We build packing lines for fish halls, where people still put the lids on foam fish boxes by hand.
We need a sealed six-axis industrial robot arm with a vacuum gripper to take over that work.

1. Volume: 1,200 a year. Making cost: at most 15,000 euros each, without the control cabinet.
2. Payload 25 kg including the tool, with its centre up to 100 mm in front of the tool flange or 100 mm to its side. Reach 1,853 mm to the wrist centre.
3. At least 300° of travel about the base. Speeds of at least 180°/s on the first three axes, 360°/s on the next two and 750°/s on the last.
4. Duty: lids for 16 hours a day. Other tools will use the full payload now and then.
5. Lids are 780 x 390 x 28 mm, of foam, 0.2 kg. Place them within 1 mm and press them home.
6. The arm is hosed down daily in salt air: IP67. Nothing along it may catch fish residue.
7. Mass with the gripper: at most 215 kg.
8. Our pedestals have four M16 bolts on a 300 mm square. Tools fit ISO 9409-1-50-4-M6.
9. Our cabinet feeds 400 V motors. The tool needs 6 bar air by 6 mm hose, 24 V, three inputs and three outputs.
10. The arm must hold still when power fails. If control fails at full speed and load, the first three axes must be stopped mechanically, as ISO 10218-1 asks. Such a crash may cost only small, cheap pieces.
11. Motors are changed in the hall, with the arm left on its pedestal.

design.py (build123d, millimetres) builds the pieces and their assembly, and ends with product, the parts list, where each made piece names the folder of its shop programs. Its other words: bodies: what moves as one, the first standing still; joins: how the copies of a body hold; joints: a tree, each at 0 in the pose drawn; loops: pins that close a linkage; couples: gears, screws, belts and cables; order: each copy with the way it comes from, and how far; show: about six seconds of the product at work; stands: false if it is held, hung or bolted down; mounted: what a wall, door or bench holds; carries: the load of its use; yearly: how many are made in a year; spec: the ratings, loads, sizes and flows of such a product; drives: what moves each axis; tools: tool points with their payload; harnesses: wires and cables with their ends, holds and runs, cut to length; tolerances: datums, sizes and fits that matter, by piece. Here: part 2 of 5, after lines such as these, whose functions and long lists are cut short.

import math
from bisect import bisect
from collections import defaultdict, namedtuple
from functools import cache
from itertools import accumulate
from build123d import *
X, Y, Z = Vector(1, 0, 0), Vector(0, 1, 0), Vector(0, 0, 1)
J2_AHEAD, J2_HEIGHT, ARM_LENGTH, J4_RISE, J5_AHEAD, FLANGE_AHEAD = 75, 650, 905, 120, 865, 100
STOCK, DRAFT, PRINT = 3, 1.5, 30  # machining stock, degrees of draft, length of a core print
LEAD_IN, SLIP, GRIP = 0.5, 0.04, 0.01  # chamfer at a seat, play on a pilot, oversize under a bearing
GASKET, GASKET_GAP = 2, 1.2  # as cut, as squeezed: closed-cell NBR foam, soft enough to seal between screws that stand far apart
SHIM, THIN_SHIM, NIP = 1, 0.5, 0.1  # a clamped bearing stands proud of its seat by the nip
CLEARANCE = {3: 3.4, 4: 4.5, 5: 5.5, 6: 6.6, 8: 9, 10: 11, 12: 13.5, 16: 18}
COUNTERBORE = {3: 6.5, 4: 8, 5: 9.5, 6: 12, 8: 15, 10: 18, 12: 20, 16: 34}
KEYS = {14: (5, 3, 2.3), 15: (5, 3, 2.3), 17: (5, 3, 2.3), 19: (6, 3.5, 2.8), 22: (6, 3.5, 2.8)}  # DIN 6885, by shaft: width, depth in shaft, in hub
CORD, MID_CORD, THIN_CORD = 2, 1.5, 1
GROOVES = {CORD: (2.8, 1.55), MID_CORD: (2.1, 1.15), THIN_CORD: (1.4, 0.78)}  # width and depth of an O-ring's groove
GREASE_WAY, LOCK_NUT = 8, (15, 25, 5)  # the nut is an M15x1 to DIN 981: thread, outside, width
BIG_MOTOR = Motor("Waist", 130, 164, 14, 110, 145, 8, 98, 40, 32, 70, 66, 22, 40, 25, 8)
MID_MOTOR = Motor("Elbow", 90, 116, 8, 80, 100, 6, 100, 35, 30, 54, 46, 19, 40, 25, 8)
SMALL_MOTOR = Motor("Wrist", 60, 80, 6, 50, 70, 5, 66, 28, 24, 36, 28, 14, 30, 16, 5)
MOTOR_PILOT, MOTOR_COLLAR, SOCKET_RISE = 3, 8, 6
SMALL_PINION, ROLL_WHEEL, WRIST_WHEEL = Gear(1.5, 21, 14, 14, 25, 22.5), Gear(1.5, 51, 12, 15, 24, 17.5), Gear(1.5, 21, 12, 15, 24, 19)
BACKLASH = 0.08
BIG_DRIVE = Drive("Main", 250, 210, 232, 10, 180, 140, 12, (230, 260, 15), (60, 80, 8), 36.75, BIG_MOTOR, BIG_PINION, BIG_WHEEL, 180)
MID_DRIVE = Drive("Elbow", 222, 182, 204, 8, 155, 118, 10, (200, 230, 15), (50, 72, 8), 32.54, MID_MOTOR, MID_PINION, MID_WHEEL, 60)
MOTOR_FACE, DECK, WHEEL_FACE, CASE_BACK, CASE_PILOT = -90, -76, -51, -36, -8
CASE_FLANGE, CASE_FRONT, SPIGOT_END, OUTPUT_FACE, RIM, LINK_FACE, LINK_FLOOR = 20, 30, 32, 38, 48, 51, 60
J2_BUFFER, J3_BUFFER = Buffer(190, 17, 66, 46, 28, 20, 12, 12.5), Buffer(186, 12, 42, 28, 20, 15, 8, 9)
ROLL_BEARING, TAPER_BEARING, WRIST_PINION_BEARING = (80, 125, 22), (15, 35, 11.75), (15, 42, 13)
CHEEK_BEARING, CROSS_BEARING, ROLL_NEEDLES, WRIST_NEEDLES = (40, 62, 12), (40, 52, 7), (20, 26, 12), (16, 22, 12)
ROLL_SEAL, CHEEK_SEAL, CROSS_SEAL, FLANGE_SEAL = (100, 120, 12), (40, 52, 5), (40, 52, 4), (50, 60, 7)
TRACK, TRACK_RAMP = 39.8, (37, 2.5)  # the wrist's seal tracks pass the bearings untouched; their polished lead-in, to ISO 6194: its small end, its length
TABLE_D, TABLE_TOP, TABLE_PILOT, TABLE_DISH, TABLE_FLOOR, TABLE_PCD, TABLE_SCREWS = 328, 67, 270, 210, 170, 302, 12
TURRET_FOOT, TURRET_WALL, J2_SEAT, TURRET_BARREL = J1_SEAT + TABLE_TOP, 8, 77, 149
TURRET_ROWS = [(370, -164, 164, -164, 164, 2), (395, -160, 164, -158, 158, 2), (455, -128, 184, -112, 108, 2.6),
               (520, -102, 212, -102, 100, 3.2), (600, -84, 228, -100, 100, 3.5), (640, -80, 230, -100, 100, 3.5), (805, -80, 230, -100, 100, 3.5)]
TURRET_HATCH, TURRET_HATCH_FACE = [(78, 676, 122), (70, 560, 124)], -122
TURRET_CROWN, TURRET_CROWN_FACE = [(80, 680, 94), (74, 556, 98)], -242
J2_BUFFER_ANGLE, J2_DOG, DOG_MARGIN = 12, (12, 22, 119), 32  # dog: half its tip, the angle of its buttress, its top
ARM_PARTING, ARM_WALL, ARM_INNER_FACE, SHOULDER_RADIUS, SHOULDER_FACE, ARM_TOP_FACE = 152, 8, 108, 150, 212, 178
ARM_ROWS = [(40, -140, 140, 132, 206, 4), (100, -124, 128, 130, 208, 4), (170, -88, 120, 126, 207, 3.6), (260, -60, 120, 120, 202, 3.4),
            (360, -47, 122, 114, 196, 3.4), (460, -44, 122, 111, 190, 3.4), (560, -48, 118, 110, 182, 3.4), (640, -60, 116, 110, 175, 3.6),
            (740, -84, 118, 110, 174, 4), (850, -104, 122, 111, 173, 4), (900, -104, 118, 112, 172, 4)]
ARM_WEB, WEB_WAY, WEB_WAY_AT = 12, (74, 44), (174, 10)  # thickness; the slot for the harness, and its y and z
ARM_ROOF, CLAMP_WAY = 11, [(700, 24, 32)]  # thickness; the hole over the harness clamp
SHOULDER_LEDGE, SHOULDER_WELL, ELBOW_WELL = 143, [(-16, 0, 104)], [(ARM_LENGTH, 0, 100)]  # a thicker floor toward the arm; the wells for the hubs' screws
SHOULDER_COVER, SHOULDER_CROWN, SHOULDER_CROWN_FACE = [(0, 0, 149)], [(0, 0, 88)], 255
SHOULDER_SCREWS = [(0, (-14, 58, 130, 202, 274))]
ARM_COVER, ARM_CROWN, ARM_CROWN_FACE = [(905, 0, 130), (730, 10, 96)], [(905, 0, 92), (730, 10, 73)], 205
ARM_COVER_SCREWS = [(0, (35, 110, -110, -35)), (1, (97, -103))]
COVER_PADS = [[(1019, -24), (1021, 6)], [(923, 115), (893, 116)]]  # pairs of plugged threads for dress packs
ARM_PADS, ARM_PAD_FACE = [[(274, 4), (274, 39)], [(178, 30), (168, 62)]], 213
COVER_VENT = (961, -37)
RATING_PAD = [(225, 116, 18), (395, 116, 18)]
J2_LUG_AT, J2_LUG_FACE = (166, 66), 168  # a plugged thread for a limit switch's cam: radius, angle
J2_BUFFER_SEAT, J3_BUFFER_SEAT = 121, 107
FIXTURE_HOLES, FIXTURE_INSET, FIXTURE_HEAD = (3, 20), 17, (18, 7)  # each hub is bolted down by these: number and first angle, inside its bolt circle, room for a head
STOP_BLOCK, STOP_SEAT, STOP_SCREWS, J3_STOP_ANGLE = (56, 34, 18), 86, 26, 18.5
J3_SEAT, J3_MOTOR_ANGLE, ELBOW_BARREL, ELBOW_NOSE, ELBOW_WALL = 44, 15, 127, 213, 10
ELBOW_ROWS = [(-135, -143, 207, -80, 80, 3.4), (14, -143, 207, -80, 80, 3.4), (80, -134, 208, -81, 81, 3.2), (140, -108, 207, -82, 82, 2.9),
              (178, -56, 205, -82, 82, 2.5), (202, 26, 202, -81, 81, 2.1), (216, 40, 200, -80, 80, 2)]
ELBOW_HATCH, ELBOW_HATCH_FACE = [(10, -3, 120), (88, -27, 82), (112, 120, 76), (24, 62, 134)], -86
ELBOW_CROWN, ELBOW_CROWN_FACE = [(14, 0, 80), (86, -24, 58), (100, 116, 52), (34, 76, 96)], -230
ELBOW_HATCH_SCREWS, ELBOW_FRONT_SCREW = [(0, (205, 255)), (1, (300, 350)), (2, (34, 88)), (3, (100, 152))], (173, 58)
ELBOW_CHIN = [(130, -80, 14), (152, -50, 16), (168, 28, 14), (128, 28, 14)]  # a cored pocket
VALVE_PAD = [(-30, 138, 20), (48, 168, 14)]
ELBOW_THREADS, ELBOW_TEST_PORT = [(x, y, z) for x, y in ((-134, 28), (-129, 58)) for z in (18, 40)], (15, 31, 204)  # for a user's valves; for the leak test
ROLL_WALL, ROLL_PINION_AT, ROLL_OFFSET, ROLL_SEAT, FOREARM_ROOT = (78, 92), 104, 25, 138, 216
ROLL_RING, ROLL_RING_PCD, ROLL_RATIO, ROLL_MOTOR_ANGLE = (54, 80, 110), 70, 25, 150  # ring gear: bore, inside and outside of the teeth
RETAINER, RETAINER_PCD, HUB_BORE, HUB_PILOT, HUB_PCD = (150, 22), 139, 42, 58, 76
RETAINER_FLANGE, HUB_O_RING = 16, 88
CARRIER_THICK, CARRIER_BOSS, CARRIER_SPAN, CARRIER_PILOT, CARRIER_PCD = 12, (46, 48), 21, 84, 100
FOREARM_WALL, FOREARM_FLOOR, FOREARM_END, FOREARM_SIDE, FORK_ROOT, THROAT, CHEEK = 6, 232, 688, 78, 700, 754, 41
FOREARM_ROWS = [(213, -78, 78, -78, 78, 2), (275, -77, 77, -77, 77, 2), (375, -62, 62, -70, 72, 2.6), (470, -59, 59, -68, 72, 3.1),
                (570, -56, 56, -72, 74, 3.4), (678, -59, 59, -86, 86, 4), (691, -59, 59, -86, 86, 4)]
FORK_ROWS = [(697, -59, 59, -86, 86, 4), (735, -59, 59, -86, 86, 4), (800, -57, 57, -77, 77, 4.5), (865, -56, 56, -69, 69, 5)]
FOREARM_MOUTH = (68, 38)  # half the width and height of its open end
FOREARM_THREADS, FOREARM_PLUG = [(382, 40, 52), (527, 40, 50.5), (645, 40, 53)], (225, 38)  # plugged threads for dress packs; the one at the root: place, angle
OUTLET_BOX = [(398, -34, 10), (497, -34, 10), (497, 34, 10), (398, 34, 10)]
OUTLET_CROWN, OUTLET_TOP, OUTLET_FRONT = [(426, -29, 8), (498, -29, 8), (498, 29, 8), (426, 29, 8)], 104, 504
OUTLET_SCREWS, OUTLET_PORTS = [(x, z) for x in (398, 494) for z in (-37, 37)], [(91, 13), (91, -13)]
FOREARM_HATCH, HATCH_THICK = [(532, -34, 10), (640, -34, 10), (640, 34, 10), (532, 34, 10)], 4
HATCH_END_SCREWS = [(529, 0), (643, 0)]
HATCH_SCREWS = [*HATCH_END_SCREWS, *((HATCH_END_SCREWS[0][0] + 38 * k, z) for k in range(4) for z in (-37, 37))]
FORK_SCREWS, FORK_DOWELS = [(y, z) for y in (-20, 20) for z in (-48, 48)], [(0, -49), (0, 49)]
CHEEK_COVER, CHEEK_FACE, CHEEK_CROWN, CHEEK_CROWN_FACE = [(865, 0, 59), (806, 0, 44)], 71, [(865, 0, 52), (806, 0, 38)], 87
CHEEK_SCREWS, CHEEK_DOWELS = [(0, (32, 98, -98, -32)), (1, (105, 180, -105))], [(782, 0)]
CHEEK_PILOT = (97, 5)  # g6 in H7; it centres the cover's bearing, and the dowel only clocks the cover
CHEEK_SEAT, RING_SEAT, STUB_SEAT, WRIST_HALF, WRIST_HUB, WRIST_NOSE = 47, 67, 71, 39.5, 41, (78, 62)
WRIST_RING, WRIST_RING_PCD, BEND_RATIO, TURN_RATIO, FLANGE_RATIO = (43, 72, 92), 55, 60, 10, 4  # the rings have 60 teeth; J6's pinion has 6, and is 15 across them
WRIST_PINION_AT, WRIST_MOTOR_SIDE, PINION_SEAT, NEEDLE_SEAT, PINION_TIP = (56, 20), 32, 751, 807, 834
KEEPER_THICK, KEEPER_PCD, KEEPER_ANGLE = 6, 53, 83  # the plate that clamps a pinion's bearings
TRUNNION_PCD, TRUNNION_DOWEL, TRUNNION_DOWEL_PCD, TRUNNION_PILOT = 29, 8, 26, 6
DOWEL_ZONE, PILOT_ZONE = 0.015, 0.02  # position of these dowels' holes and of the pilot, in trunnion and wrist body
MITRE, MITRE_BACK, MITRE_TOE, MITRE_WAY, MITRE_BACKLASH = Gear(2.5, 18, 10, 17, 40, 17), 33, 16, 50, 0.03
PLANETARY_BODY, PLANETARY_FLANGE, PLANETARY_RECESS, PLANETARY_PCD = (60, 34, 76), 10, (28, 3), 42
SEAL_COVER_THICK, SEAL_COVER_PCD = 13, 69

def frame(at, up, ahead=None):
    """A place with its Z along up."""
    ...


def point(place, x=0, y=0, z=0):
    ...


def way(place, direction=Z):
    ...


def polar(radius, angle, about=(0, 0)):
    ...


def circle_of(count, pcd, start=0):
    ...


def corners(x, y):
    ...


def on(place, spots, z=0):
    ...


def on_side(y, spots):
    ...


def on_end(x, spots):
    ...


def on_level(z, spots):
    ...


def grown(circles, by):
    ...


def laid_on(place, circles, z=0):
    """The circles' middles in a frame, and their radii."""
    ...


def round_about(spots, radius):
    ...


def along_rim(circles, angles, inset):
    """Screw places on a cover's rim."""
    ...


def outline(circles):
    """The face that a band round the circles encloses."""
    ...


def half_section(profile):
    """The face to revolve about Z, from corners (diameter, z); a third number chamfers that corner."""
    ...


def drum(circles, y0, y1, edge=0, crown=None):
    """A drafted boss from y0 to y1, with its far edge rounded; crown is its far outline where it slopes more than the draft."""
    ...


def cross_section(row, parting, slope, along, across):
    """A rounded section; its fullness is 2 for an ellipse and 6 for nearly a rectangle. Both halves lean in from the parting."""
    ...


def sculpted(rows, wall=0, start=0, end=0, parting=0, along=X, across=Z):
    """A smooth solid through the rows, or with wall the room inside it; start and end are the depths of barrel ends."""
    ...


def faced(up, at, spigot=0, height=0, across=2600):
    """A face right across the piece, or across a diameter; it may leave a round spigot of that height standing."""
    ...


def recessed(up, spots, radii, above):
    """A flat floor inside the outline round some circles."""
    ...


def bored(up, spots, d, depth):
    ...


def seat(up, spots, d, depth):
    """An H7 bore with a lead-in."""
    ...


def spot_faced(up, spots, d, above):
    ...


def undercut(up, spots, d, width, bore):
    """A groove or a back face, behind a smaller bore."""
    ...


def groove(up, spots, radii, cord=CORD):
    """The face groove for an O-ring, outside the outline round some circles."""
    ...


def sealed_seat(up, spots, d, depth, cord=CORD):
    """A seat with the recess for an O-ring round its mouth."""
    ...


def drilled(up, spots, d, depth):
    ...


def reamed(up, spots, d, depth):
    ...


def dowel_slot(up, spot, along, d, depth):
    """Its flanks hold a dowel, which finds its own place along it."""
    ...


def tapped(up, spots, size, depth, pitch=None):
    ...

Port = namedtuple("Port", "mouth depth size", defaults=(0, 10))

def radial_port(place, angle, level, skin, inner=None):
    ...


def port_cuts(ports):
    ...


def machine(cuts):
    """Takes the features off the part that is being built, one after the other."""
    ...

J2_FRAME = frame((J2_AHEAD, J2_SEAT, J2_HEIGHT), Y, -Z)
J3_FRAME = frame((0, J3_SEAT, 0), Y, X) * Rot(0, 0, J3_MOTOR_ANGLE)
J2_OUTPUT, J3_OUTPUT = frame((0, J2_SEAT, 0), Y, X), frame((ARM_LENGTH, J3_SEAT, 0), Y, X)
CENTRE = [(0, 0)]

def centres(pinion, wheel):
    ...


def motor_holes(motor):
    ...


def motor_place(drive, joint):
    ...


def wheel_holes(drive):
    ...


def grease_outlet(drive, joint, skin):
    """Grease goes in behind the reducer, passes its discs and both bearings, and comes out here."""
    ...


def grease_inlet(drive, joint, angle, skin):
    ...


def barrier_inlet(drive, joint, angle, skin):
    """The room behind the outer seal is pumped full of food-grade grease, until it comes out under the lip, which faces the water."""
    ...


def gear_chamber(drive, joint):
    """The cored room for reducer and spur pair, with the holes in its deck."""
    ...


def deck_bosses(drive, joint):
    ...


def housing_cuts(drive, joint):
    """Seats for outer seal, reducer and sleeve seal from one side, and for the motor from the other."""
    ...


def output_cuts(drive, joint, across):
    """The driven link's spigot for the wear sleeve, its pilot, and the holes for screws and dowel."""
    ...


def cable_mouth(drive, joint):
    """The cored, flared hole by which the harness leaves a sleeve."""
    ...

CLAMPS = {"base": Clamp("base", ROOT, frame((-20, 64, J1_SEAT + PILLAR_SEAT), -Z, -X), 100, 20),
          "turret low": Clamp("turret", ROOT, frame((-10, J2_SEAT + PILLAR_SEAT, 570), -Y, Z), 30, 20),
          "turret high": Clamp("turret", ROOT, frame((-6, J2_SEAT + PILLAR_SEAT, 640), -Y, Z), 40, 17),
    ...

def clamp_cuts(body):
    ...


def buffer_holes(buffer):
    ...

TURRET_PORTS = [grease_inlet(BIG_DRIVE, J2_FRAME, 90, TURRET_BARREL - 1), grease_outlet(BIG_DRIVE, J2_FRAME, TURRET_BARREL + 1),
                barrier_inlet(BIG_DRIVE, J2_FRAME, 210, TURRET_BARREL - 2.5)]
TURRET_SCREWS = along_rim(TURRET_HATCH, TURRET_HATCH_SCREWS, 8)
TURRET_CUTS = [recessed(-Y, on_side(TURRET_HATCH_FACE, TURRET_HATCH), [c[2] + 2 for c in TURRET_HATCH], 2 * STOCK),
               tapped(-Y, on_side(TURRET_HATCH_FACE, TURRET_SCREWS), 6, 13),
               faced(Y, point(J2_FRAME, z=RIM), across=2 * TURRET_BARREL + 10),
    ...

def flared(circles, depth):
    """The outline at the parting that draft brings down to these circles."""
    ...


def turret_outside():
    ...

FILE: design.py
@cache
def turret_room():
    motor = motor_place(BIG_DRIVE, J2_FRAME).position
    deck = [(J2_AHEAD, J2_HEIGHT, BIG_DRIVE.pilot / 2 + 8), (motor.X, motor.Z, BIG_MOTOR.corner / 2 + 12)]
    with BuildPart() as room:
        add(sculpted(TURRET_ROWS, TURRET_WALL + 1, end=155, along=Z, across=X))
        split(bisect_by=Plane.XY.offset(TURRET_FOOT + 27), keep=Keep.TOP)
        with Locations((0, 0, TURRET_FOOT)):
            Cylinder(TABLE_PILOT / 2 - STOCK, 2 * PRINT)
        add(drum(grown(TURRET_HATCH, -15), -50, TURRET_HATCH_FACE - PRINT))
        add(drum(deck, J2_SEAT + DECK + 10, motor.Y - STOCK, 5), mode=Mode.SUBTRACT)
        add(drum([(J2_AHEAD, J2_HEIGHT, BIG_DRIVE.pilot / 2 + 9), (motor.X, motor.Z, 42)], 130, motor.Y + STOCK), mode=Mode.SUBTRACT)
        add(drum([(J2_AHEAD, J2_HEIGHT, TURRET_BARREL + 4)], 130, J2_SEAT - 33, 5), mode=Mode.SUBTRACT)
        add(gear_chamber(BIG_DRIVE, J2_FRAME))
        add(deck_bosses(BIG_DRIVE, J2_FRAME), mode=Mode.SUBTRACT)
    return room.part


def make_turret():
    with BuildPart() as turret:
        add(turret_outside())
        add(turret_room(), mode=Mode.SUBTRACT)
        machine(TURRET_CUTS + port_cuts(TURRET_PORTS))
    return turret.part


# ---------------------------------------------------------------- motor covers on the far side

HOOD_FLANGE, HOOD_WALL, HOOD_INSET, HOOD_EDGE = 8, 4.5, 15, 36


def hood(rim, face, crown, crown_face):
    """Outside and hollow of a deep cover with a screw flange, on the right side of a housing."""
    under = face - GASKET_GAP
    with BuildPart() as outside:
        add(drum(rim, under + STOCK, under - HOOD_FLANGE - 2, 3))
        add(drum(grown(rim, -HOOD_INSET), under - 2, crown_face, HOOD_EDGE, crown))
    return outside.part, drum(grown(rim, -HOOD_INSET - HOOD_WALL), under + STOCK, crown_face + HOOD_WALL, HOOD_EDGE - HOOD_WALL, grown(crown, -HOOD_WALL))


def make_cover(outside, hollow, cuts):
    with BuildPart() as cover:
        add(outside)
        add(hollow, mode=Mode.SUBTRACT)
        machine(cuts)
    return cover.part


def cover_cuts(face, screws, size, grip, gap=GASKET_GAP):
    """A cover's sealing face and its recessed screw holes."""
    out = Y if face > 0 else -Y
    under = face + out.Y * gap
    return [faced(-out, Y * under),
            drilled(-out, on_side(under, screws), CLEARANCE[size], grip + 2),
            spot_faced(out, on_side(under + out.Y * grip, screws), COUNTERBORE[size], 20)]


TURRET_COVER_CUTS = cover_cuts(TURRET_HATCH_FACE, TURRET_SCREWS, 6, HOOD_FLANGE)


def turret_cover_casting():
    return hood(TURRET_HATCH, TURRET_HATCH_FACE, TURRET_CROWN, TURRET_CROWN_FACE)


def make_turret_cover():
    return make_cover(*turret_cover_casting(), TURRET_COVER_CUTS)


ELBOW_SCREWS = [*along_rim(ELBOW_HATCH, ELBOW_HATCH_SCREWS, 8), ELBOW_FRONT_SCREW]
ELBOW_COVER_CUTS = cover_cuts(ELBOW_HATCH_FACE, ELBOW_SCREWS, 6, HOOD_FLANGE)


def elbow_cover_casting():
    return hood(ELBOW_HATCH, ELBOW_HATCH_FACE, ELBOW_CROWN, ELBOW_CROWN_FACE)


def make_elbow_cover():
    return make_cover(*elbow_cover_casting(), ELBOW_COVER_CUTS)


# ---------------------------------------------------------------- upper arm and its covers

SHOULDER_HOLES, ARM_COVER_HOLES = along_rim(SHOULDER_COVER, SHOULDER_SCREWS, 11), along_rim(ARM_COVER, ARM_COVER_SCREWS, 10)
J2_LUG = [polar(*J2_LUG_AT)]
BUFFERS = {"Stop buffer": (J2_BUFFER, frame(Y * J2_BUFFER_SEAT, -Y, X) * Rot(0, 0, J2_BUFFER_ANGLE)),
           "Elbow buffer": (J3_BUFFER, frame((ARM_LENGTH, J3_BUFFER_SEAT, 0), -Y, -X))}
ARM_PAD_HOLES = [spot for pair in ARM_PADS for spot in pair]
ARM_EARTH = frame((92, SHOULDER_LEDGE + STOCK + 2, -42), Y, Z)  # on a boss, so that the lug lies clear of the floor
FIXTURE_SPOTS = [spot for joint, drive in ((J2_OUTPUT, BIG_DRIVE), (J3_OUTPUT, MID_DRIVE))
                 for spot in on(joint, circle_of(FIXTURE_HOLES[0], drive.out_pcd - 2 * FIXTURE_INSET, FIXTURE_HOLES[1]), OUTPUT_FACE - STOCK)]
FIXTURE_CUTS = [drilled(-Y, FIXTURE_SPOTS, CLEARANCE[6], LINK_FLOOR - OUTPUT_FACE + 2 * STOCK + 1), drilled(-Y, FIXTURE_SPOTS, *FIXTURE_HEAD)]
ARM_CUTS = [recessed(Y, on_side(SHOULDER_FACE, SHOULDER_COVER), [SHOULDER_RADIUS + 4], STOCK + 1),
            tapped(Y, on_side(SHOULDER_FACE, SHOULDER_HOLES), 6, 13),
            recessed(Y, on_side(ARM_TOP_FACE, ARM_COVER), [c[2] + 6 for c in ARM_COVER], STOCK + 1),
            tapped(Y, on_side(ARM_TOP_FACE, ARM_COVER_HOLES), 6, 13),
            spot_faced(Y, on_side(ARM_PAD_FACE - 1, ARM_PAD_HOLES), 18, 2),
            tapped(Y, on_side(ARM_PAD_FACE - 1, ARM_PAD_HOLES), 8, 11),
            spot_faced(Y, on_side(J2_LUG_FACE, J2_LUG), 20, 2),
            tapped(Y, on_side(J2_LUG_FACE, J2_LUG), 10, 14.5),
            spot_faced(Y, [ARM_EARTH.position], 18, STOCK + 1),
            tapped(Y, [ARM_EARTH.position], 6, 11),
            *output_cuts(BIG_DRIVE, J2_OUTPUT, 2 * SHOULDER_RADIUS + 10), *output_cuts(MID_DRIVE, J3_OUTPUT, 2 * ELBOW_BARREL + 30),
            *(recessed(-Y, on(place, buffer_holes(buffer)), [buffer.web / 2 + 4] * 2, STOCK + 1) for buffer, place in BUFFERS.values()),
            *(tapped(-Y, on(place, buffer_holes(buffer)), buffer.screw, buffer.screw + 8.5) for buffer, place in BUFFERS.values()), *clamp_cuts("arm")]


def buffer_pad(buffer, place):
    return [(spot.X, spot.Z, buffer.web / 2 + 1) for spot in on(place, buffer_holes(buffer))]


@cache
def arm_outside():
    shoulder, elbow = [(0, 0, SHOULDER_RADIUS)], grown(ARM_COVER, 2)
    lug = [(*J2_LUG[0], 17), (*polar(SHOULDER_RADIUS - 36, J2_BUFFER_ANGLE + 22), 34)]
    with BuildPart() as arm:
        add(sculpted(ARM_ROWS, parting=ARM_PARTING))
        for circles, inner, outer, edges in ((shoulder, J2_SEAT + LINK_FACE - STOCK, SHOULDER_FACE + STOCK, (0, 0)), (elbow, ARM_INNER_FACE, ARM_TOP_FACE + STOCK, (3, 0)),
                                             (lug, J2_SEAT + LINK_FACE - STOCK, J2_LUG_FACE + 1, (0, 4)), (RATING_PAD, ARM_PARTING - 20, ARM_PARTING + 22, (5, 5))):
            add(drum(circles, ARM_PARTING, inner, edges[0]) + drum(circles, ARM_PARTING, outer, edges[1]))
        add(drum([(0, 0, BIG_DRIVE.seal[0] / 2 + 4)], ARM_PARTING, J2_SEAT + SPIGOT_END - STOCK))
        add(drum([(ARM_LENGTH, 0, ELBOW_BARREL - 1)], ARM_PARTING, J3_SEAT + LINK_FACE - STOCK))
        add(drum([(ARM_LENGTH, 0, MID_DRIVE.seal[0] / 2 + 5)], ARM_PARTING, J3_SEAT + SPIGOT_END - STOCK))
        for drive, joint in ((BIG_DRIVE, J2_OUTPUT), (MID_DRIVE, J3_OUTPUT)):
            x, y, _ = point(joint, z=OUTPUT_FACE - STOCK)
            add(drum([(x, 0, drive.carrier / 2 - STOCK)], y - 8, y, 3), mode=Mode.SUBTRACT)
        for buffer, place in BUFFERS.values():
            add(drum(buffer_pad(buffer, place), place.position.Y + 8, place.position.Y - STOCK))
        for pair in ARM_PADS:
            add(drum(round_about(pair, 16), ARM_PAD_FACE - 25, ARM_PAD_FACE, 4))
    return arm.part


@cache
def arm_room():
    pillar, earth = CLAMPS["arm high"].foot.position, ARM_EARTH.position
    shoulder, elbow = grown(SHOULDER_COVER, -18), grown(ARM_COVER, -18)
    with BuildPart() as room:
        add(sculpted(ARM_ROWS[1:-2], ARM_WALL, parting=ARM_PARTING))
        for face in (ARM_INNER_FACE, SHOULDER_FACE):
            add(drum(flared(grown(shoulder, ARM_WEB), face - ARM_PARTING), face, ARM_PARTING), mode=Mode.SUBTRACT)
        fillet(room.edges().filter_by(GeomType.BSPLINE).filter_by_position(Axis.X, 0, SHOULDER_RADIUS), 3)
        with BuildSketch(Plane.YZ.offset(SHOULDER_RADIUS)), Locations(WEB_WAY_AT):
            SlotOverall(*WEB_WAY, rotation=90)
        extrude(amount=-3 * ARM_WEB)
        for spots, radius, depth in (*(([s], 11, 22) for s in SHOULDER_HOLES[:2]), *((pair, 14, 22) for pair in ARM_PADS)):
            add(drum(round_about(spots, radius), SHOULDER_FACE + 2, SHOULDER_FACE - depth, 4), mode=Mode.SUBTRACT)
        add(drum(round_about(ARM_COVER_HOLES[4:5], 11), ARM_TOP_FACE, ARM_TOP_FACE - 23, 4), mode=Mode.SUBTRACT)
        for circles, floor in ((shoulder, SHOULDER_LEDGE + STOCK), (SHOULDER_WELL, J2_SEAT + LINK_FLOOR + STOCK)):
            add(drum(circles, ARM_PARTING, floor, 5))
        for circles, face in ((elbow, ARM_INNER_FACE + 9), (elbow, ARM_TOP_FACE - ARM_ROOF), (ELBOW_WELL, J3_SEAT + LINK_FLOOR + STOCK)):
            add(drum(circles, ARM_PARTING, face, 6))
        for circles, face in ((shoulder, SHOULDER_FACE), (ELBOW_WELL, ARM_TOP_FACE), (CLAMP_WAY, ARM_TOP_FACE)):
            add(drum(circles, ARM_PARTING, face + PRINT))
        add(drum([(pillar.X, pillar.Z, 11)], ARM_INNER_FACE, pillar.Y + STOCK, 2), mode=Mode.SUBTRACT)
        add(drum([(earth.X, earth.Z, 8)], SHOULDER_LEDGE, earth.Y + STOCK, 2), mode=Mode.SUBTRACT)
        for buffer, place in BUFFERS.values():
            add(drum(buffer_pad(buffer, place), place.position.Y, place.position.Y + 2 * buffer.screw + 9, 4), mode=Mode.SUBTRACT)
        add([cable_mouth(BIG_DRIVE, J2_OUTPUT), cable_mouth(MID_DRIVE, J3_OUTPUT)])
    return room.part


def make_upper_arm():
    with BuildPart() as arm:
        add(arm_outside())
        add(arm_room(), mode=Mode.SUBTRACT)
        machine(FIXTURE_CUTS + ARM_CUTS)
    return arm.part


DISH_RIM, DISH_WALL, DISH_GRIP = 8, 5, 5


def dish(rim, face, crown, crown_face):
    """Outside and hollow of a shallow cover with a sloping edge and a flat crown."""
    under = face + GASKET_GAP
    with BuildPart() as outside:
        loft([Plane.XZ.offset(-y) * outline(c) for c, y in ((rim, under - STOCK), (grown(rim, -1), under + DISH_RIM), (crown, crown_face))], ruled=True)
        fillet(outside.faces().sort_by(Axis.Y)[-1].edges(), 12)
        fillet(outside.edges().filter_by_position(Axis.Y, under + DISH_RIM - 0.1, under + DISH_RIM + 0.1), 6)
    with BuildPart() as hollow:
        loft([Plane.XZ.offset(-y) * outline(c) for c, y in ((grown(rim, -19), under - STOCK), (grown(rim, -21), under + DISH_RIM + 3), (grown(crown, -2), crown_face - DISH_WALL))], ruled=True)
    return outside.part, hollow.part


SHOULDER_COVER_CUTS = cover_cuts(SHOULDER_FACE, SHOULDER_HOLES, 6, DISH_GRIP)


def shoulder_cover_casting():
    return dish(SHOULDER_COVER, SHOULDER_FACE, SHOULDER_CROWN, SHOULDER_CROWN_FACE)


def make_shoulder_cover():
    return make_cover(*shoulder_cover_casting(), SHOULDER_COVER_CUTS)


COVER_PAD_FACE = ARM_CROWN_FACE - 6
COVER_PLUGS = [*on_side(COVER_PAD_FACE, [spot for pair in COVER_PADS for spot in pair]), *on_side(ARM_CROWN_FACE - 3, [COVER_VENT])]
ARM_COVER_CUTS = [*cover_cuts(ARM_TOP_FACE, ARM_COVER_HOLES, 6, DISH_GRIP), spot_faced(Y, COVER_PLUGS, 18, 5), tapped(Y, COVER_PLUGS, 8, 11)]


def arm_cover_casting():
    shell, hollow = dish(ARM_COVER, ARM_TOP_FACE, ARM_CROWN, ARM_CROWN_FACE)
    with BuildPart() as outside:
        add(shell)
        for pair in COVER_PADS:
            add(drum(round_about(pair, 11), ARM_TOP_FACE + 4, COVER_PAD_FACE + 2, 1.5))
    return outside.part, hollow - drum([(*COVER_VENT, 14)], ARM_CROWN_FACE - 2, ARM_CROWN_FACE - 11, 3)


def make_arm_cover():
    return make_cover(*arm_cover_casting(), ARM_COVER_CUTS)


# ---------------------------------------------------------------- elbow housing

J4_FRAME = frame((0, 0, J4_RISE), X, Y)
CARRIER_FRAME = frame((ROLL_PINION_AT, ELBOW_HATCH_FACE, J4_RISE - ROLL_OFFSET), -Y, X) * Rot(0, 0, ROLL_MOTOR_ANGLE)  # X points to the motor
CARRIER_HOLES = [polar(CARRIER_PCD / 2, angle) for angle in (72, 144, 216, 288)]
ROLL_CENTRES, ROLL_FRONT = centres(SMALL_PINION, ROLL_WHEEL), ROLL_SEAT + 2 * ROLL_BEARING[2]
RETAINER_BACK, ROLL_POCKET, PINION_HOLE = ROLL_FRONT + SHIM, ROLL_WHEEL.length + 1.5, 39
RETAINER_HOLES = circle_of(8, RETAINER_PCD, 22.5)
STOP_FRAME = frame((0, STOP_SEAT, 0), Y, X) * Rot(0, 0, -J3_STOP_ANGLE) * Pos(J3_BUFFER.radius, 0, 0) * Rot(0, 0, 90)
STOP_HOLES = [(STOP_SCREWS / 2, 0), (-STOP_SCREWS / 2, 0)]
ELBOW_CUTS = [faced(-Y, Y * ELBOW_HATCH_FACE),
              tapped(-Y, on_side(ELBOW_HATCH_FACE, ELBOW_SCREWS), 6, 13),
              seat(-Y, on(CARRIER_FRAME, CENTRE), CARRIER_PILOT, ROLL_POCKET),
              bored(-Y, on(CARRIER_FRAME, [(ROLL_CENTRES, 0)]), PINION_HOLE, 27),
              seat(-Y, on(CARRIER_FRAME, CENTRE, -ROLL_POCKET), ROLL_NEEDLES[1] - 2 * GRIP, ROLL_NEEDLES[2]),
              bored(-Y, on(CARRIER_FRAME, CENTRE, -ROLL_POCKET - ROLL_NEEDLES[2]), 22, 17),
              drilled(-Y, on(CARRIER_FRAME, [polar(20, 100)], -ROLL_POCKET), GREASE_WAY, 38),  # leads the grease on from the spur pair to the hypoid
              tapped(-Y, on(CARRIER_FRAME, CARRIER_HOLES), 5, 11),
              faced(Y, point(J3_FRAME, z=RIM)),
              *housing_cuts(MID_DRIVE, J3_FRAME), *clamp_cuts("elbow"),
              recessed(Y, on(STOP_FRAME, STOP_HOLES), [28, 28], STOCK + 1),
              tapped(Y, on(STOP_FRAME, STOP_HOLES), 8, 17),
              reamed(Y, on(STOP_FRAME, CENTRE), 8, 12),
              faced(X, X * ELBOW_NOSE),
              seat(X, on(J4_FRAME, CENTRE, ELBOW_NOSE), RETAINER[0], ELBOW_NOSE - RETAINER_BACK + NIP),
              *sealed_seat(X, on(J4_FRAME, CENTRE, RETAINER_BACK - NIP), ROLL_BEARING[1], RETAINER_BACK - NIP - ROLL_SEAT),
              seat(X, on(J4_FRAME, CENTRE, ROLL_WALL[1]), *MID_DRIVE.sleeve_seal[1:]),
              tapped(X, on(J4_FRAME, RETAINER_HOLES, RETAINER_BACK - NIP), 5, 11)]
ELBOW_PORTS = [grease_inlet(MID_DRIVE, J3_FRAME, 150, 128), grease_outlet(MID_DRIVE, J3_FRAME, 144.5), barrier_inlet(MID_DRIVE, J3_FRAME, 90, ELBOW_BARREL - 1.5),
               Port(frame((ROLL_PINION_AT - 8, ELBOW_HATCH_FACE + 10, 196.5), Z), 63), radial_port(J4_FRAME, 110, ROLL_PINION_AT, 89.5, ROLL_RING[2] / 2),  # J4: in, out
               Port(frame(ELBOW_TEST_PORT, (0, 1, 5)), 13)]
ELBOW_JIG_CUTS = [*port_cuts(ELBOW_PORTS), tapped(-X, [Vector(spot) for spot in ELBOW_THREADS], 5, 9)]


@cache
def elbow_outside():
    with BuildPart() as elbow:
        add(sculpted(ELBOW_ROWS, start=140))
        add(drum([(0, 0, ELBOW_BARREL)], 10, J3_SEAT + RIM + STOCK))
        add(drum(flared(ELBOW_HATCH, ELBOW_HATCH_FACE), -10, ELBOW_HATCH_FACE - STOCK))
        add(drum([(s.X, s.Z, 20) for s in on(STOP_FRAME, STOP_HOLES)], 10, STOP_SEAT + STOCK))
        add(drum(VALVE_PAD, 10, 80, 5))
    return elbow.part

@cache
def elbow_room():
    motor = motor_place(MID_DRIVE, J3_FRAME).position
    wheel, pinion = on(CARRIER_FRAME, [(0, 0), (ROLL_CENTRES, 0)])
    ring, (back, front), tail = ROLL_RING[2] + 5, ROLL_WALL, MID_DRIVE.sleeve_seal[0] + 6
    with BuildPart() as room:
        add(sculpted(ELBOW_ROWS[:4], ELBOW_WALL, start=140))
        add(drum(grown(ELBOW_HATCH, -14), -30, ELBOW_HATCH_FACE - PRINT))
        add(drum([(0, 0, MID_DRIVE.pilot / 2 + 5), (motor.X, motor.Z, MID_MOTOR.corner / 2 + 24)], 30, motor.Y - STOCK, 4), mode=Mode.SUBTRACT)
        add(drum([(0, -8, ELBOW_BARREL + 8), (motor.X + 20, motor.Z, 90)], 90, J3_SEAT - 28, 4), mode=Mode.SUBTRACT)
        add(drum([(wheel.X + 18, wheel.Z + 26, 86), (pinion.X, pinion.Z, 32), (wheel.X, wheel.Z, CARRIER_PCD / 2 + 8)], -52, ELBOW_HATCH_FACE - STOCK), mode=Mode.SUBTRACT)
        add(drum([(back + 6, 20, 8), (220, 20, 8), (220, 220, 8), (back + 6, 220, 8)], 90, motor.Y + 2), mode=Mode.SUBTRACT)
        add(drum([(back + 6, 50, 7), (220, 50, 7), (220, 220, 7), (back + 6, 220, 7)], 0, -80), mode=Mode.SUBTRACT)
        add(drum(ELBOW_CHIN, -18, 42, 8))
        add(gear_chamber(MID_DRIVE, J3_FRAME))
        add(deck_bosses(MID_DRIVE, J3_FRAME), mode=Mode.SUBTRACT)
        revolve(J4_FRAME * half_section([(0, back - 10), (tail, back - 10), (tail, front), (ring, front, 4), (ring, ROLL_FRONT + STOCK),
                                         (RETAINER[0] - 2 * STOCK, ROLL_FRONT + STOCK), (RETAINER[0] - 2 * STOCK, ELBOW_NOSE + PRINT), (0, ELBOW_NOSE + PRINT + 4)]), Axis(J4_FRAME))
    return room.part


def make_elbow_housing():
    with BuildPart() as elbow:
        add(elbow_outside())
        add(elbow_room(), mode=Mode.SUBTRACT)
        machine(ELBOW_CUTS + ELBOW_JIG_CUTS)
    return elbow.part


ROLL_MOTOR = Pos(ROLL_CENTRES, 0, CARRIER_THICK) * Rot(180, 0, 0)
CARRIER_O_RING = grown([(0, 0, CARRIER_PILOT / 2), (ROLL_CENTRES, 0, PINION_HOLE / 2)], 1.5)
CARRIER_CUTS = [faced(-Z, (0, 0, -3)),
                faced(-Z, Z * 0, CARRIER_PILOT - SLIP, 3),
                groove(-Z, *laid_on(Location(), CARRIER_O_RING), MID_CORD),
                seat(-Z, [Z * -3], TAPER_BEARING[1] - GRIP, TAPER_BEARING[2] + 3),
                drilled(-Z, on_level(0, CARRIER_HOLES), CLEARANCE[5], CARRIER_THICK + STOCK + 1),
                faced(Z, Z * CARRIER_BOSS[1]),
                faced(Z, Z * CARRIER_THICK, CARRIER_BOSS[0], CARRIER_BOSS[1] - CARRIER_THICK),
                seat(Z, [Z * CARRIER_BOSS[1]], TAPER_BEARING[1] - GRIP, CARRIER_BOSS[1] - CARRIER_SPAN),
                bored(Z, [Z * CARRIER_SPAN], TAPER_BEARING[1] - 4, CARRIER_SPAN - TAPER_BEARING[2] + 1),
                seat(Z, on(ROLL_MOTOR, CENTRE), SMALL_MOTOR.pilot, MOTOR_PILOT + 1),
                bored(Z, on(ROLL_MOTOR, CENTRE, MOTOR_PILOT + 1), 37, CARRIER_THICK),
                tapped(Z, on(ROLL_MOTOR, motor_holes(SMALL_MOTOR)), 5, 7.5)]
CARRIER_PLAN = [(0, 0, CARRIER_PCD / 2 + 7), (ROLL_CENTRES + 22, -22, 11), (ROLL_CENTRES + 22, 22, 11)]


def carrier_casting():
    with BuildPart() as carrier:
        extrude(Pos(0, 0, -3 - 2) * outline(CARRIER_PLAN), CARRIER_THICK + 7, taper=2 * DRAFT)
        revolve(half_section([(0, 0), (CARRIER_BOSS[0] + 10, 0), (CARRIER_BOSS[0] + 4, CARRIER_BOSS[1] + 2), (0, CARRIER_BOSS[1] + 2)]), Axis.Z)
    return carrier.part


def make_roll_carrier():
    with BuildPart() as carrier:
        add(carrier_casting())
        machine(CARRIER_CUTS)
    return carrier.part


# ---------------------------------------------------------------- forearm

def window(circles):
    """The opening inside an oblong cover."""
    middle = sum(c[0] for c in circles) / len(circles)
    return [(x + math.copysign(13, middle - x), z - math.copysign(14, z), r) for x, z, r in circles]


def fork_dowel_cuts(up, depth):
    """A hole for the fork's lower dowel and a slot for its upper one, alike in forearm and motor plate."""
    lower, upper = on_end(FOREARM_END, FORK_DOWELS)
    return [reamed(up, [lower], 6, depth), dowel_slot(up, upper, Z, 6, depth)]


# The hub's screws all lie in line with the forearm's open end, where the driver goes in.
HUB_HOLES, HUB_PIN = [spot for angle in (18, 52) for spot in corners(*polar(HUB_PCD / 2, angle))], [(0, HUB_PCD / 2)]
FOREARM_PORTS = [radial_port(frame((0, 0, 0), X, Y), FOREARM_PLUG[1], FOREARM_PLUG[0], 77)]
FOREARM_PAD = grown([OUTLET_BOX[0], *FOREARM_HATCH[1:3], OUTLET_BOX[3]], 2)
FAR_PAD = grown(FOREARM_HATCH, 2)  # a second hatch lies over the J5 motor's plugs
FOREARM_CUTS = [recessed(Y, on_side(FOREARM_SIDE, FOREARM_PAD), [14] * 4, 3 * STOCK),
                tapped(Y, on_side(FOREARM_SIDE, OUTLET_SCREWS + HATCH_SCREWS), 4, 9),
                recessed(-Y, on_side(-FOREARM_SIDE, FAR_PAD), [14] * 4, 3 * STOCK),
                tapped(-Y, on_side(-FOREARM_SIDE, HATCH_SCREWS), 4, 9),
                spot_faced(Z, [Vector(spot) for spot in FOREARM_THREADS], 11, 7),
                tapped(Z, [Vector(spot) for spot in FOREARM_THREADS], 5, 7.5),
                faced(-X, X * FOREARM_ROOT),
                seat(-X, [X * FOREARM_ROOT], HUB_PILOT, FOREARM_FLOOR - FOREARM_ROOT + STOCK),
                groove(-X, [X * FOREARM_ROOT], [HUB_O_RING / 2]),
                undercut(-X, [X * FOREARM_FLOOR], HUB_PCD + 16, 6, HUB_PILOT),
                drilled(-X, on_end(FOREARM_ROOT, HUB_HOLES), CLEARANCE[8], FOREARM_FLOOR - FOREARM_ROOT + STOCK),
                reamed(-X, on_end(FOREARM_ROOT, HUB_PIN), 6, 10),
                faced(X, X * FOREARM_END),
                tapped(X, on_end(FOREARM_END, FORK_SCREWS), 8, 18),
                *fork_dowel_cuts(X, 10), *clamp_cuts("forearm")]


@cache
def forearm_outside():
    with BuildPart() as forearm:
        add(sculpted(FOREARM_ROWS))
        add(drum(FOREARM_PAD, 20, FOREARM_SIDE + STOCK))
        add(drum(FAR_PAD, -20, -FOREARM_SIDE - STOCK))
    return forearm.part


@cache
def forearm_room():
    pillar, (half, ledge), (_, low, high, _, _, fullness) = CLAMPS["forearm"].foot.position, FOREARM_MOUTH, FOREARM_ROWS[-1]
    mouth = [(x, low, high, -half - FOREARM_WALL, half + FOREARM_WALL, fullness) for x in (FOREARM_ROWS[-2][0], FOREARM_END + PRINT)]
    with BuildPart() as room:
        add(sculpted([(FOREARM_FLOOR + 2, *FOREARM_ROWS[0][1:]), *FOREARM_ROWS[1:-2], *mouth], FOREARM_WALL))
        for sign in (1, -1):
            with BuildSketch(Plane.XZ):
                Polygon(*[(FOREARM_END + x, sign * z) for x, z in ((-70, high), (-28, ledge), (PRINT + 5, ledge), (PRINT + 5, high))][::sign], align=None)
            extrude(amount=FOREARM_SIDE, both=True, mode=Mode.SUBTRACT)
        add([drum([(x, z, 9)], sign * FOREARM_SIDE, sign * (FOREARM_SIDE - 14.5), 1) for x, z in HATCH_END_SCREWS for sign in (1, -1)], mode=Mode.SUBTRACT)
        with Locations([(x, y, ledge - 1) for x, y, _ in FOREARM_THREADS]):
            Cone(7, 11, high - ledge, align=(Align.CENTER, Align.CENTER, Align.MIN), mode=Mode.SUBTRACT)
        add(drum([(pillar.X, pillar.Z, 11)], -75, pillar.Y + STOCK, 2), mode=Mode.SUBTRACT)
        with Locations(frame(X * FOREARM_ROOT, X)):
            Cylinder(HUB_PILOT / 2 - STOCK, 2 * PRINT)
        for cover, sign in ((OUTLET_BOX, 1), (FOREARM_HATCH, 1), (FOREARM_HATCH, -1)):
            add(drum(window(cover), sign * 40, sign * (FOREARM_SIDE + 20)))
    return room.part


def make_forearm():
    with BuildPart() as forearm:
        add(forearm_outside())
        add(forearm_room(), mode=Mode.SUBTRACT)
        machine(FOREARM_CUTS + port_cuts(FOREARM_PORTS))
    return forearm.part


OUTLET_GRIP = 7
OUTLET_CUTS = [*cover_cuts(FOREARM_SIDE, OUTLET_SCREWS, 4, OUTLET_GRIP)[:-1],
               *(recessed(Y, on_side(FOREARM_SIDE + GASKET_GAP + OUTLET_GRIP, [(x, z), (x, 1.25 * z)]), [4.5, 4.5], 20) for x, z in OUTLET_SCREWS),
               faced(X, X * OUTLET_FRONT), tapped(X, on_end(OUTLET_FRONT, OUTLET_PORTS), 12, 16, 1)]


def outlet_box_casting():
    under = FOREARM_SIDE + GASKET_GAP - STOCK
    hollow = window(OUTLET_BOX)
    with BuildPart() as box:
        loft([Plane.XZ.offset(-y) * outline(c) for c, y in ((OUTLET_BOX, under), (grown(OUTLET_BOX, -0.5), under + 12), (OUTLET_CROWN, OUTLET_TOP))], ruled=True)
        fillet(box.faces().sort_by(Axis.Y)[-1].edges(), 3)
    return box.part, drum(hollow, under, OUTLET_TOP - 4, 3, [(max(x, OUTLET_CROWN[0][0] + 6), z, r - 1) for x, z, r in hollow])


def make_outlet_box():
    return make_cover(*outlet_box_casting(), OUTLET_CUTS)


# ---------------------------------------------------------------- wrist

# The two gear trains are alike, half a turn apart about the forearm: J6 on the left, J5 on the right.
SIDES = {"J6": Location(), "J5": Rot(180, 0, 0)}
WRIST_CENTRES = centres(SMALL_PINION, WRIST_WHEEL)
MESH_ANGLE = -math.degrees(math.acos((WRIST_MOTOR_SIDE - WRIST_PINION_AT[0]) / WRIST_CENTRES))
PINION_FRAME = frame((0, *WRIST_PINION_AT), X, Y) * Rot(0, 0, MESH_ANGLE)  # X points to the motor
WRIST_MOTOR = PINION_FRAME * Pos(WRIST_CENTRES, 0, FOREARM_END) * Rot(0, 0, -MESH_ANGLE)
CHEEK_FRAME = frame(X * J5_AHEAD, Y, X)
CHEEK_HOLES, CHEEK_GRIP, FORK_GRIP, RING_ROOM = along_rim(CHEEK_COVER, CHEEK_SCREWS, 5), 5, 42, WRIST_RING[2] + 1
RING_FLOOR, PINION_BACK = CHEEK_SEAT + CHEEK_BEARING[2], PINION_SEAT - 2 * WRIST_PINION_BEARING[2]
KEEPER_HOLES, KEEPER_DISC = circle_of(2, KEEPER_PCD, KEEPER_ANGLE), (0, 0, WRIST_PINION_BEARING[1] / 2 + 0.5)
SPUR_POCKET = [(WRIST_CENTRES, 0, PINION_HOLE / 2), *grown([(*KEEPER_HOLES[0], 6), KEEPER_DISC, (*KEEPER_HOLES[1], 6)], 0.5)]
# Fork, motor plate, forearm and cheek covers meet metal to metal, with O-rings round these outlines.
POCKET_O_RING, MOUTH_O_RING = grown(SPUR_POCKET, 1.2), round_about(corners(58, 26.5), 14)
MOUTH_FRAME = frame(X * FOREARM_END, -X, Y)


def cheek_cuts(side):
    up, cheek, shaft, ledge = way(side, Y), side * CHEEK_FRAME, side * PINION_FRAME, CHEEK_FACE - CHEEK_PILOT[1] - 0.5
    floor, shoulder, relief = PINION_BACK + NIP, PINION_SEAT + SHIM, PINION_SEAT + SHIM + 1.5
    return [recessed(-X, *laid_on(shaft, SPUR_POCKET, floor), floor - FORK_ROOT),
            groove(-X, *laid_on(shaft, POCKET_O_RING, FORK_ROOT), MID_CORD),
            tapped(-X, on(shaft, KEEPER_HOLES, floor), 5, 11.5),
            seat(-X, on(shaft, CENTRE, floor), WRIST_PINION_BEARING[1], shoulder - floor),
            bored(-X, on(shaft, CENTRE, shoulder), 32, relief - shoulder),
            seat(-X, on(shaft, CENTRE, relief), WRIST_NEEDLES[1] - 2 * GRIP, NEEDLE_SEAT - relief),  # R6, as a drawn cup needs in light metal
            bored(-X, on(shaft, CENTRE, NEEDLE_SEAT), 17, PINION_TIP + 0.6 - NEEDLE_SEAT),
            recessed(up, [point(side, *s) for s in on_side(CHEEK_FACE, CHEEK_COVER)], [CHEEK_COVER[0][2] + 5, CHEEK_COVER[1][2] + 1], 16),
            *sealed_seat(up, on(cheek, CENTRE, CHEEK_FACE), CHEEK_PILOT[0], CHEEK_FACE - ledge, MID_CORD),
            bored(up, on(cheek, CENTRE, ledge), RING_ROOM, ledge - RING_FLOOR),
            seat(up, on(cheek, CENTRE, RING_FLOOR), CHEEK_BEARING[1], CHEEK_BEARING[2]),  # the bearing slides in on its shaft
            seat(up, on(cheek, CENTRE, CHEEK_SEAT), CHEEK_SEAL[1], CHEEK_SEAT - CHEEK + 1),
            tapped(up, [point(side, *s) for s in on_side(CHEEK_FACE, CHEEK_HOLES)], 4, 8.5),
            reamed(up, [point(side, *s) for s in on_side(CHEEK_FACE, CHEEK_DOWELS)], 5, 7)]


def cheek_ports(side):
    """Grease goes in at the spur pair and passes the pinion's bearings; the hypoid's room has a plug at its top and one at its bottom."""
    return [Port(side * frame((FORK_ROOT + 14, 58, 54), (0, 1, 4)), 14),
            *(radial_port(side * CHEEK_FRAME, angle, RING_FLOOR + 4, CHEEK_COVER[0][2], RING_ROOM / 2 - 1) for angle in (-112, 68))]


FORK_PORTS = [port for side in SIDES.values() for port in cheek_ports(side)]
FORK_CUTS = [faced(-X, X * FORK_ROOT),
             drilled(-X, on_end(FORK_ROOT, FORK_SCREWS), CLEARANCE[8], THROAT - FORK_ROOT + 4),
             reamed(-X, on_end(FORK_ROOT, FORK_DOWELS), 6, 10),
             *(cut for side in SIDES.values() for cut in cheek_cuts(side)),
             spot_faced(X, on_end(FORK_ROOT + FORK_GRIP, FORK_SCREWS), COUNTERBORE[8], THROAT - FORK_ROOT - FORK_GRIP + 3)]


@cache
def fork_outside():
    with BuildPart() as fork:
        add(sculpted(FORK_ROWS))
        add(drum(flared(CHEEK_COVER, CHEEK_FACE), 0, CHEEK_FACE + STOCK) + drum(flared(CHEEK_COVER, CHEEK_FACE), 0, -CHEEK_FACE - STOCK))
    return fork.part


def fork_throat():
    gap = [(x, z, 10) for x, z in ((THROAT + 10, -75), (J5_AHEAD + 75, -75), (J5_AHEAD + 75, 75), (THROAT + 10, 75))]
    return drum(gap, 0, CHEEK, 6) + drum(gap, 0, -CHEEK, 6)


def make_wrist_fork():
    with BuildPart() as fork:
        add(fork_outside())
        add(fork_throat(), mode=Mode.SUBTRACT)
        machine(FORK_CUTS + port_cuts(FORK_PORTS))
    return fork.part


KEEPER_CUTS = [bored(Z, [Z * KEEPER_THICK], WRIST_WHEEL.hub + 5, KEEPER_THICK + 0.5), drilled(Z, on_level(KEEPER_THICK, circle_of(2, KEEPER_PCD)), CLEARANCE[5], KEEPER_THICK + 1)]


def make_bearing_keeper():
    left, right = round_about(circle_of(2, KEEPER_PCD), 6)
    with BuildPart() as keeper:
        extrude(outline([left, KEEPER_DISC, right, KEEPER_DISC]), KEEPER_THICK, Z)
        machine(KEEPER_CUTS)
    return keeper.part


PLATE_THICK = FORK_ROOT - FOREARM_END
WRIST_MOTORS = [side * WRIST_MOTOR for side in SIDES.values()]
MOTOR_PLATE_CUTS = [seat(-X, [m.position for m in WRIST_MOTORS], SMALL_MOTOR.pilot, MOTOR_PILOT + 1),
                    bored(-X, [point(m, z=MOTOR_PILOT + 1) for m in WRIST_MOTORS], 37, PLATE_THICK - MOTOR_PILOT),
                    tapped(-X, [s for m in WRIST_MOTORS for s in on(m, motor_holes(SMALL_MOTOR))], 5, 7.5),
                    groove(-X, *laid_on(MOUTH_FRAME, MOUTH_O_RING), MID_CORD),
                    drilled(-X, on_end(FOREARM_END, FORK_SCREWS), CLEARANCE[8], PLATE_THICK + 1),
                    *fork_dowel_cuts(-X, PLATE_THICK + 1)]


def make_motor_plate():
    with BuildPart() as plate:
        extrude(Face(cross_section((FOREARM_END, *FORK_ROWS[0][1:]), 0, math.tan(math.radians(DRAFT)), X, Z)), PLATE_THICK, X)
        machine(MOTOR_PLATE_CUTS)
    return plate.part


J6_FRAME, TRUNNION_FRAME = frame((0, 0, 0), X, Y), frame((0, 0, 0), -Y, X)
TRUNNION_HOLES, TRUNNION_DOWELS = circle_of(2, TRUNNION_PCD) + corners(*polar(TRUNNION_PCD / 2, 48)), circle_of(2, TRUNNION_DOWEL_PCD, 90)
TRUNNION_END, TRUNNION_O_RING, SEAL_COVER_HOLES = WRIST_HALF - TRUNNION_PILOT, WRIST_HALF - 1.5, circle_of(12, SEAL_COVER_PCD, 15)
MITRE_SHOULDER, CROSS_SEAT = MITRE_BACK + THIN_SHIM, MITRE_BACK - CROSS_BEARING[2]
WRIST_BODY_CUTS = [faced(Y, Y * WRIST_HALF),
                   seat(Y, [Y * WRIST_HALF], CROSS_BEARING[1] - GRIP, WRIST_HALF - CROSS_SEAT),
                   bored(Y, [Y * CROSS_SEAT], MITRE_WAY, CROSS_SEAT - 6),
                   faced(-Y, Y * -WRIST_HALF),
                   seat(-Y, [Y * -WRIST_HALF], TRACK + SLIP, TRUNNION_PILOT),
                   undercut(-Y, [Y * -TRUNNION_O_RING], TRACK + 2 * GROOVES[MID_CORD][1], 2, TRACK),
                   drilled(-Y, [Y * -TRUNNION_END], 11, 42),
                   tapped(-Y, on(TRUNNION_FRAME, TRUNNION_HOLES, TRUNNION_END), 6, 14),
                   reamed(-Y, on(TRUNNION_FRAME, TRUNNION_DOWELS, TRUNNION_END), TRUNNION_DOWEL, 14.5),
                   faced(X, X * WRIST_NOSE[1]),
                   *sealed_seat(X, [X * WRIST_NOSE[1]], PLANETARY_BODY[0], WRIST_NOSE[1] - MITRE_SHOULDER, THIN_CORD),
                   bored(X, [X * MITRE_SHOULDER], MITRE_WAY, MITRE_SHOULDER - MITRE_TOE - 2.5),
                   bored(X, [X * (MITRE_TOE + 2.5)], MITRE_WAY - 5, 5),
                   bored(X, [X * (MITRE_TOE - 2.5)], 24, 4.5),
                   tapped(X, on(J6_FRAME, SEAL_COVER_HOLES, WRIST_NOSE[1]), 3, 8)]
WRIST_BODY_PORTS = [radial_port(TRUNNION_FRAME, 180, -MITRE_TOE, WRIST_HUB - 0.5, MITRE_WAY / 2 - 1), radial_port(J6_FRAME, 90, 26, WRIST_NOSE[0] / 2, MITRE_WAY / 2 - 1)]


def trunnion_joint_tolerances(place, inward, pilot):
    """One side of the joint: the two dowel holes, which are reamed in one set-up, and the pilot."""
    holes = [list(point(place, u + TRUNNION_DOWEL / 2, v, TRUNNION_END + inward * TRUNNION_PILOT)) for u, v in TRUNNION_DOWELS]
    return {"features": [*({"at": hole, "position": DOWEL_ZONE} for hole in holes), {"at": list(point(place, z=WRIST_HALF - 1)), "d": pilot, "position": PILOT_ZONE}]}


def wrist_body_casting():
    with BuildPart() as wrist:
        add(drum([(0, 0, WRIST_HUB)], 0, WRIST_HALF + 2) + drum([(0, 0, WRIST_HUB)], 0, -WRIST_HALF - 2))
        revolve(J6_FRAME * half_section([(0, 0), (WRIST_NOSE[0], 0), (WRIST_NOSE[0], WRIST_NOSE[1] + 2), (0, WRIST_NOSE[1] + 2)]), Axis.X)
    return wrist.part


def wrist_body_core():
    with BuildPart() as core:
        for place, d, start, finish in ((J6_FRAME, MITRE_WAY - 9, MITRE_TOE, WRIST_NOSE[1]), (J6_FRAME, PLANETARY_BODY[0] - 2 * STOCK, MITRE_SHOULDER + STOCK, WRIST_NOSE[1]),
                                        (frame((0, 0, 0), Y), MITRE_WAY - 2 * STOCK, 9, WRIST_HALF)):
            extrude(place * Pos(0, 0, start) * outline([(0, 0, d / 2)]), finish + PRINT - start)
    return core.part


def make_wrist_body():
    with BuildPart() as wrist:
        add(wrist_body_casting())
        add(wrist_body_core(), mode=Mode.SUBTRACT)
        machine(WRIST_BODY_CUTS + port_cuts(WRIST_BODY_PORTS))
    return wrist.part


STUB_BOSS, STUB_END = STUB_SEAT + 3.5, STUB_SEAT + TAPER_BEARING[2]
PILOT_END = CHEEK_FACE - CHEEK_PILOT[1]
CHEEK_COVER_CUTS = [faced(-Y, point(CHEEK_FRAME, z=PILOT_END)),
                    faced(-Y, point(CHEEK_FRAME, z=CHEEK_FACE), CHEEK_PILOT[0] - SLIP / 2, CHEEK_PILOT[1], 260),
                    *cover_cuts(CHEEK_FACE, CHEEK_HOLES, 4, CHEEK_GRIP, gap=0)[1:],
                    drilled(-Y, on_side(CHEEK_FACE, CHEEK_DOWELS), 5.1, 7.5),
                    bored(-Y, on(CHEEK_FRAME, CENTRE, PILOT_END), RING_ROOM, STUB_BOSS - PILOT_END),
                    faced(-Y, point(CHEEK_FRAME, z=STUB_BOSS + 4.5), 44, 4.5, 66),
                    seat(-Y, on(CHEEK_FRAME, CENTRE, STUB_BOSS), TAPER_BEARING[1], STUB_END - STUB_BOSS),
                    bored(-Y, on(CHEEK_FRAME, CENTRE, STUB_END), 29, 1)]


def cheek_cover_casting():
    with BuildPart() as casting:
        add(drum(grown(CHEEK_COVER, 1), CHEEK_FACE - 2, CHEEK_CROWN_FACE, 6, CHEEK_CROWN))
        add(drum([(J5_AHEAD, 0, CHEEK_PILOT[0] / 2 + STOCK)], CHEEK_FACE - 2, PILOT_END - 2))
    return casting.part


def make_cheek_cover():
    with BuildPart() as cover:
        add(cheek_cover_casting())
        machine(CHEEK_COVER_CUTS)
    return cover.part


# ---------------------------------------------------------------- gears

def tooth_flank(module, teeth, backlash=BACKLASH):
    """Radius and half angle of a 20 degree involute tooth: at its root, at the foot of its flank, on the pitch circle and at its tip."""
    pressure, pitch = math.radians(20), module * teeth / 2
    base, root = pitch * math.cos(pressure), pitch - 1.25 * module

    def half_angle(radius):
        roll = math.acos(min(base / radius, 1))
        return math.degrees((math.pi * module / 2 - backlash) / (2 * pitch) + math.tan(pressure) - pressure - math.tan(roll) + roll)

    return [(r, half_angle(r)) for r in (root, max(base, root), pitch, pitch + module)]


def gear_outline(gear):
    """A spur gear's face, with a tooth on X."""
    root, foot, pitch, tip = tooth_flank(gear.module, gear.teeth)
    edges, step = [], 360 / gear.teeth
    for k in range(gear.teeth):
        for sign in (-1, 1):
            spots = [polar(r, k * step + sign * half) for r, half in (root, foot, pitch, tip)]
            edges += [Edge.make_three_point_arc(*spots[1:]), *([Edge.make_line(*spots[:2])] if foot[0] > root[0] else [])]
        edges.append(Edge.make_three_point_arc(*(polar(tip[0], k * step + a) for a in (-tip[1], 0, tip[1]))))
        edges.append(Edge.make_three_point_arc(*(polar(root[0], k * step + a) for a in (root[1], step / 2, step - root[1]))))
    return Face(Wire.combine(edges)[0])


def tip_diameter(gear):
    return gear.module * (gear.teeth + 2)


def make_keyed_gear(gear):
    width, _, depth = KEYS[gear.bore]
    with BuildPart() as pinion:
        extrude(Pos(0, 0, gear.length - gear.width) * gear_outline(gear), gear.width, Z)
        revolve(half_section([(0, 0), (gear.hub, 0, LEAD_IN), (gear.hub, gear.length), (0, gear.length)]), Axis.Z)
        machine([seat(-Z, [Z * 0], gear.bore, gear.length)])
        Box(gear.bore / 2 + depth, width, gear.length, align=(Align.MIN, Align.CENTER, Align.MIN), mode=Mode.SUBTRACT)
    return pinion.part


def wheel_cuts(drive):
    return [drilled(Z, on_level(0, wheel_holes(drive)), CLEARANCE[5], drive.wheel.length + 1)]


def make_wheel(drive):
    gear = drive.wheel
    with BuildPart() as wheel:
        extrude(gear_outline(gear), gear.width, -Z)
        machine([seat(-Z, [Z * -gear.width], gear.hub, gear.width - gear.length), seat(Z, [Z * 0], gear.bore, gear.width), *wheel_cuts(drive)])
    return wheel.part


def make_mitre_gear():
    """A straight bevel gear of 45 degrees; its apex is the origin."""
    width, _, depth = KEYS[MITRE.bore]
    cone = MITRE.module * MITRE.teeth / 2 * math.sqrt(2)
    small = 1 - MITRE.width / cone
    root, foot, pitch, tip = tooth_flank(MITRE.module, MITRE.teeth * math.sqrt(2), MITRE_BACKLASH)

    def on_back_cone(radius, angle, size):
        out, across = polar(radius, angle)
        return Vector(out / math.sqrt(2), across, cone * math.sqrt(2) - out / math.sqrt(2)) * size

    def tooth_end(size):
        left, right = ([on_back_cone(r, sign * half, size) for r, half in ((root[0] - 0.5, root[1]), foot, pitch, tip)] for sign in (1, -1))
        return Wire([Edge.make_line(right[0], left[0]), Edge.make_line(*left[:2]), Edge.make_three_point_arc(*left[1:]), Edge.make_line(left[3], right[3]),
                     Edge.make_three_point_arc(*right[:0:-1]), Edge.make_line(right[1], right[0])])

    heel, toe = on_back_cone(root[0], 0, 1.01), on_back_cone(root[0], 0, small - 0.01)
    with BuildPart() as mitre:
        revolve(half_section([(MITRE.bore, MITRE_TOE), (2 * toe.X - 2, MITRE_TOE), (2 * toe.X, toe.Z), (2 * heel.X, heel.Z), (MITRE.hub + 3, CROSS_SEAT),
                              (MITRE.hub + GRIP, CROSS_SEAT), (MITRE.hub + GRIP, MITRE_BACK, LEAD_IN), (MITRE.bore, MITRE_BACK, LEAD_IN)]), Axis.Z)
        with PolarLocations(0, MITRE.teeth):
            add(Solid.make_loft([tooth_end(1), tooth_end(small)], ruled=True))
        Box(MITRE.bore / 2 + depth, width, MITRE_BACK, align=(Align.MIN, Align.CENTER, Align.MIN), mode=Mode.SUBTRACT)
    return mitre.part



def make_turned(profile, cuts=()):
    with BuildPart() as piece:
        revolve(half_section(profile), Axis.Z)
        machine(cuts)
    return piece.part


def keyseat(shaft, middle, length):
    width, depth, _ = KEYS[shaft]
    return recessed(X, [Vector(shaft / 2 - depth, 0, middle + sign * (length - width) / 2) for sign in (-1, 1)], [width / 2] * 2, depth)
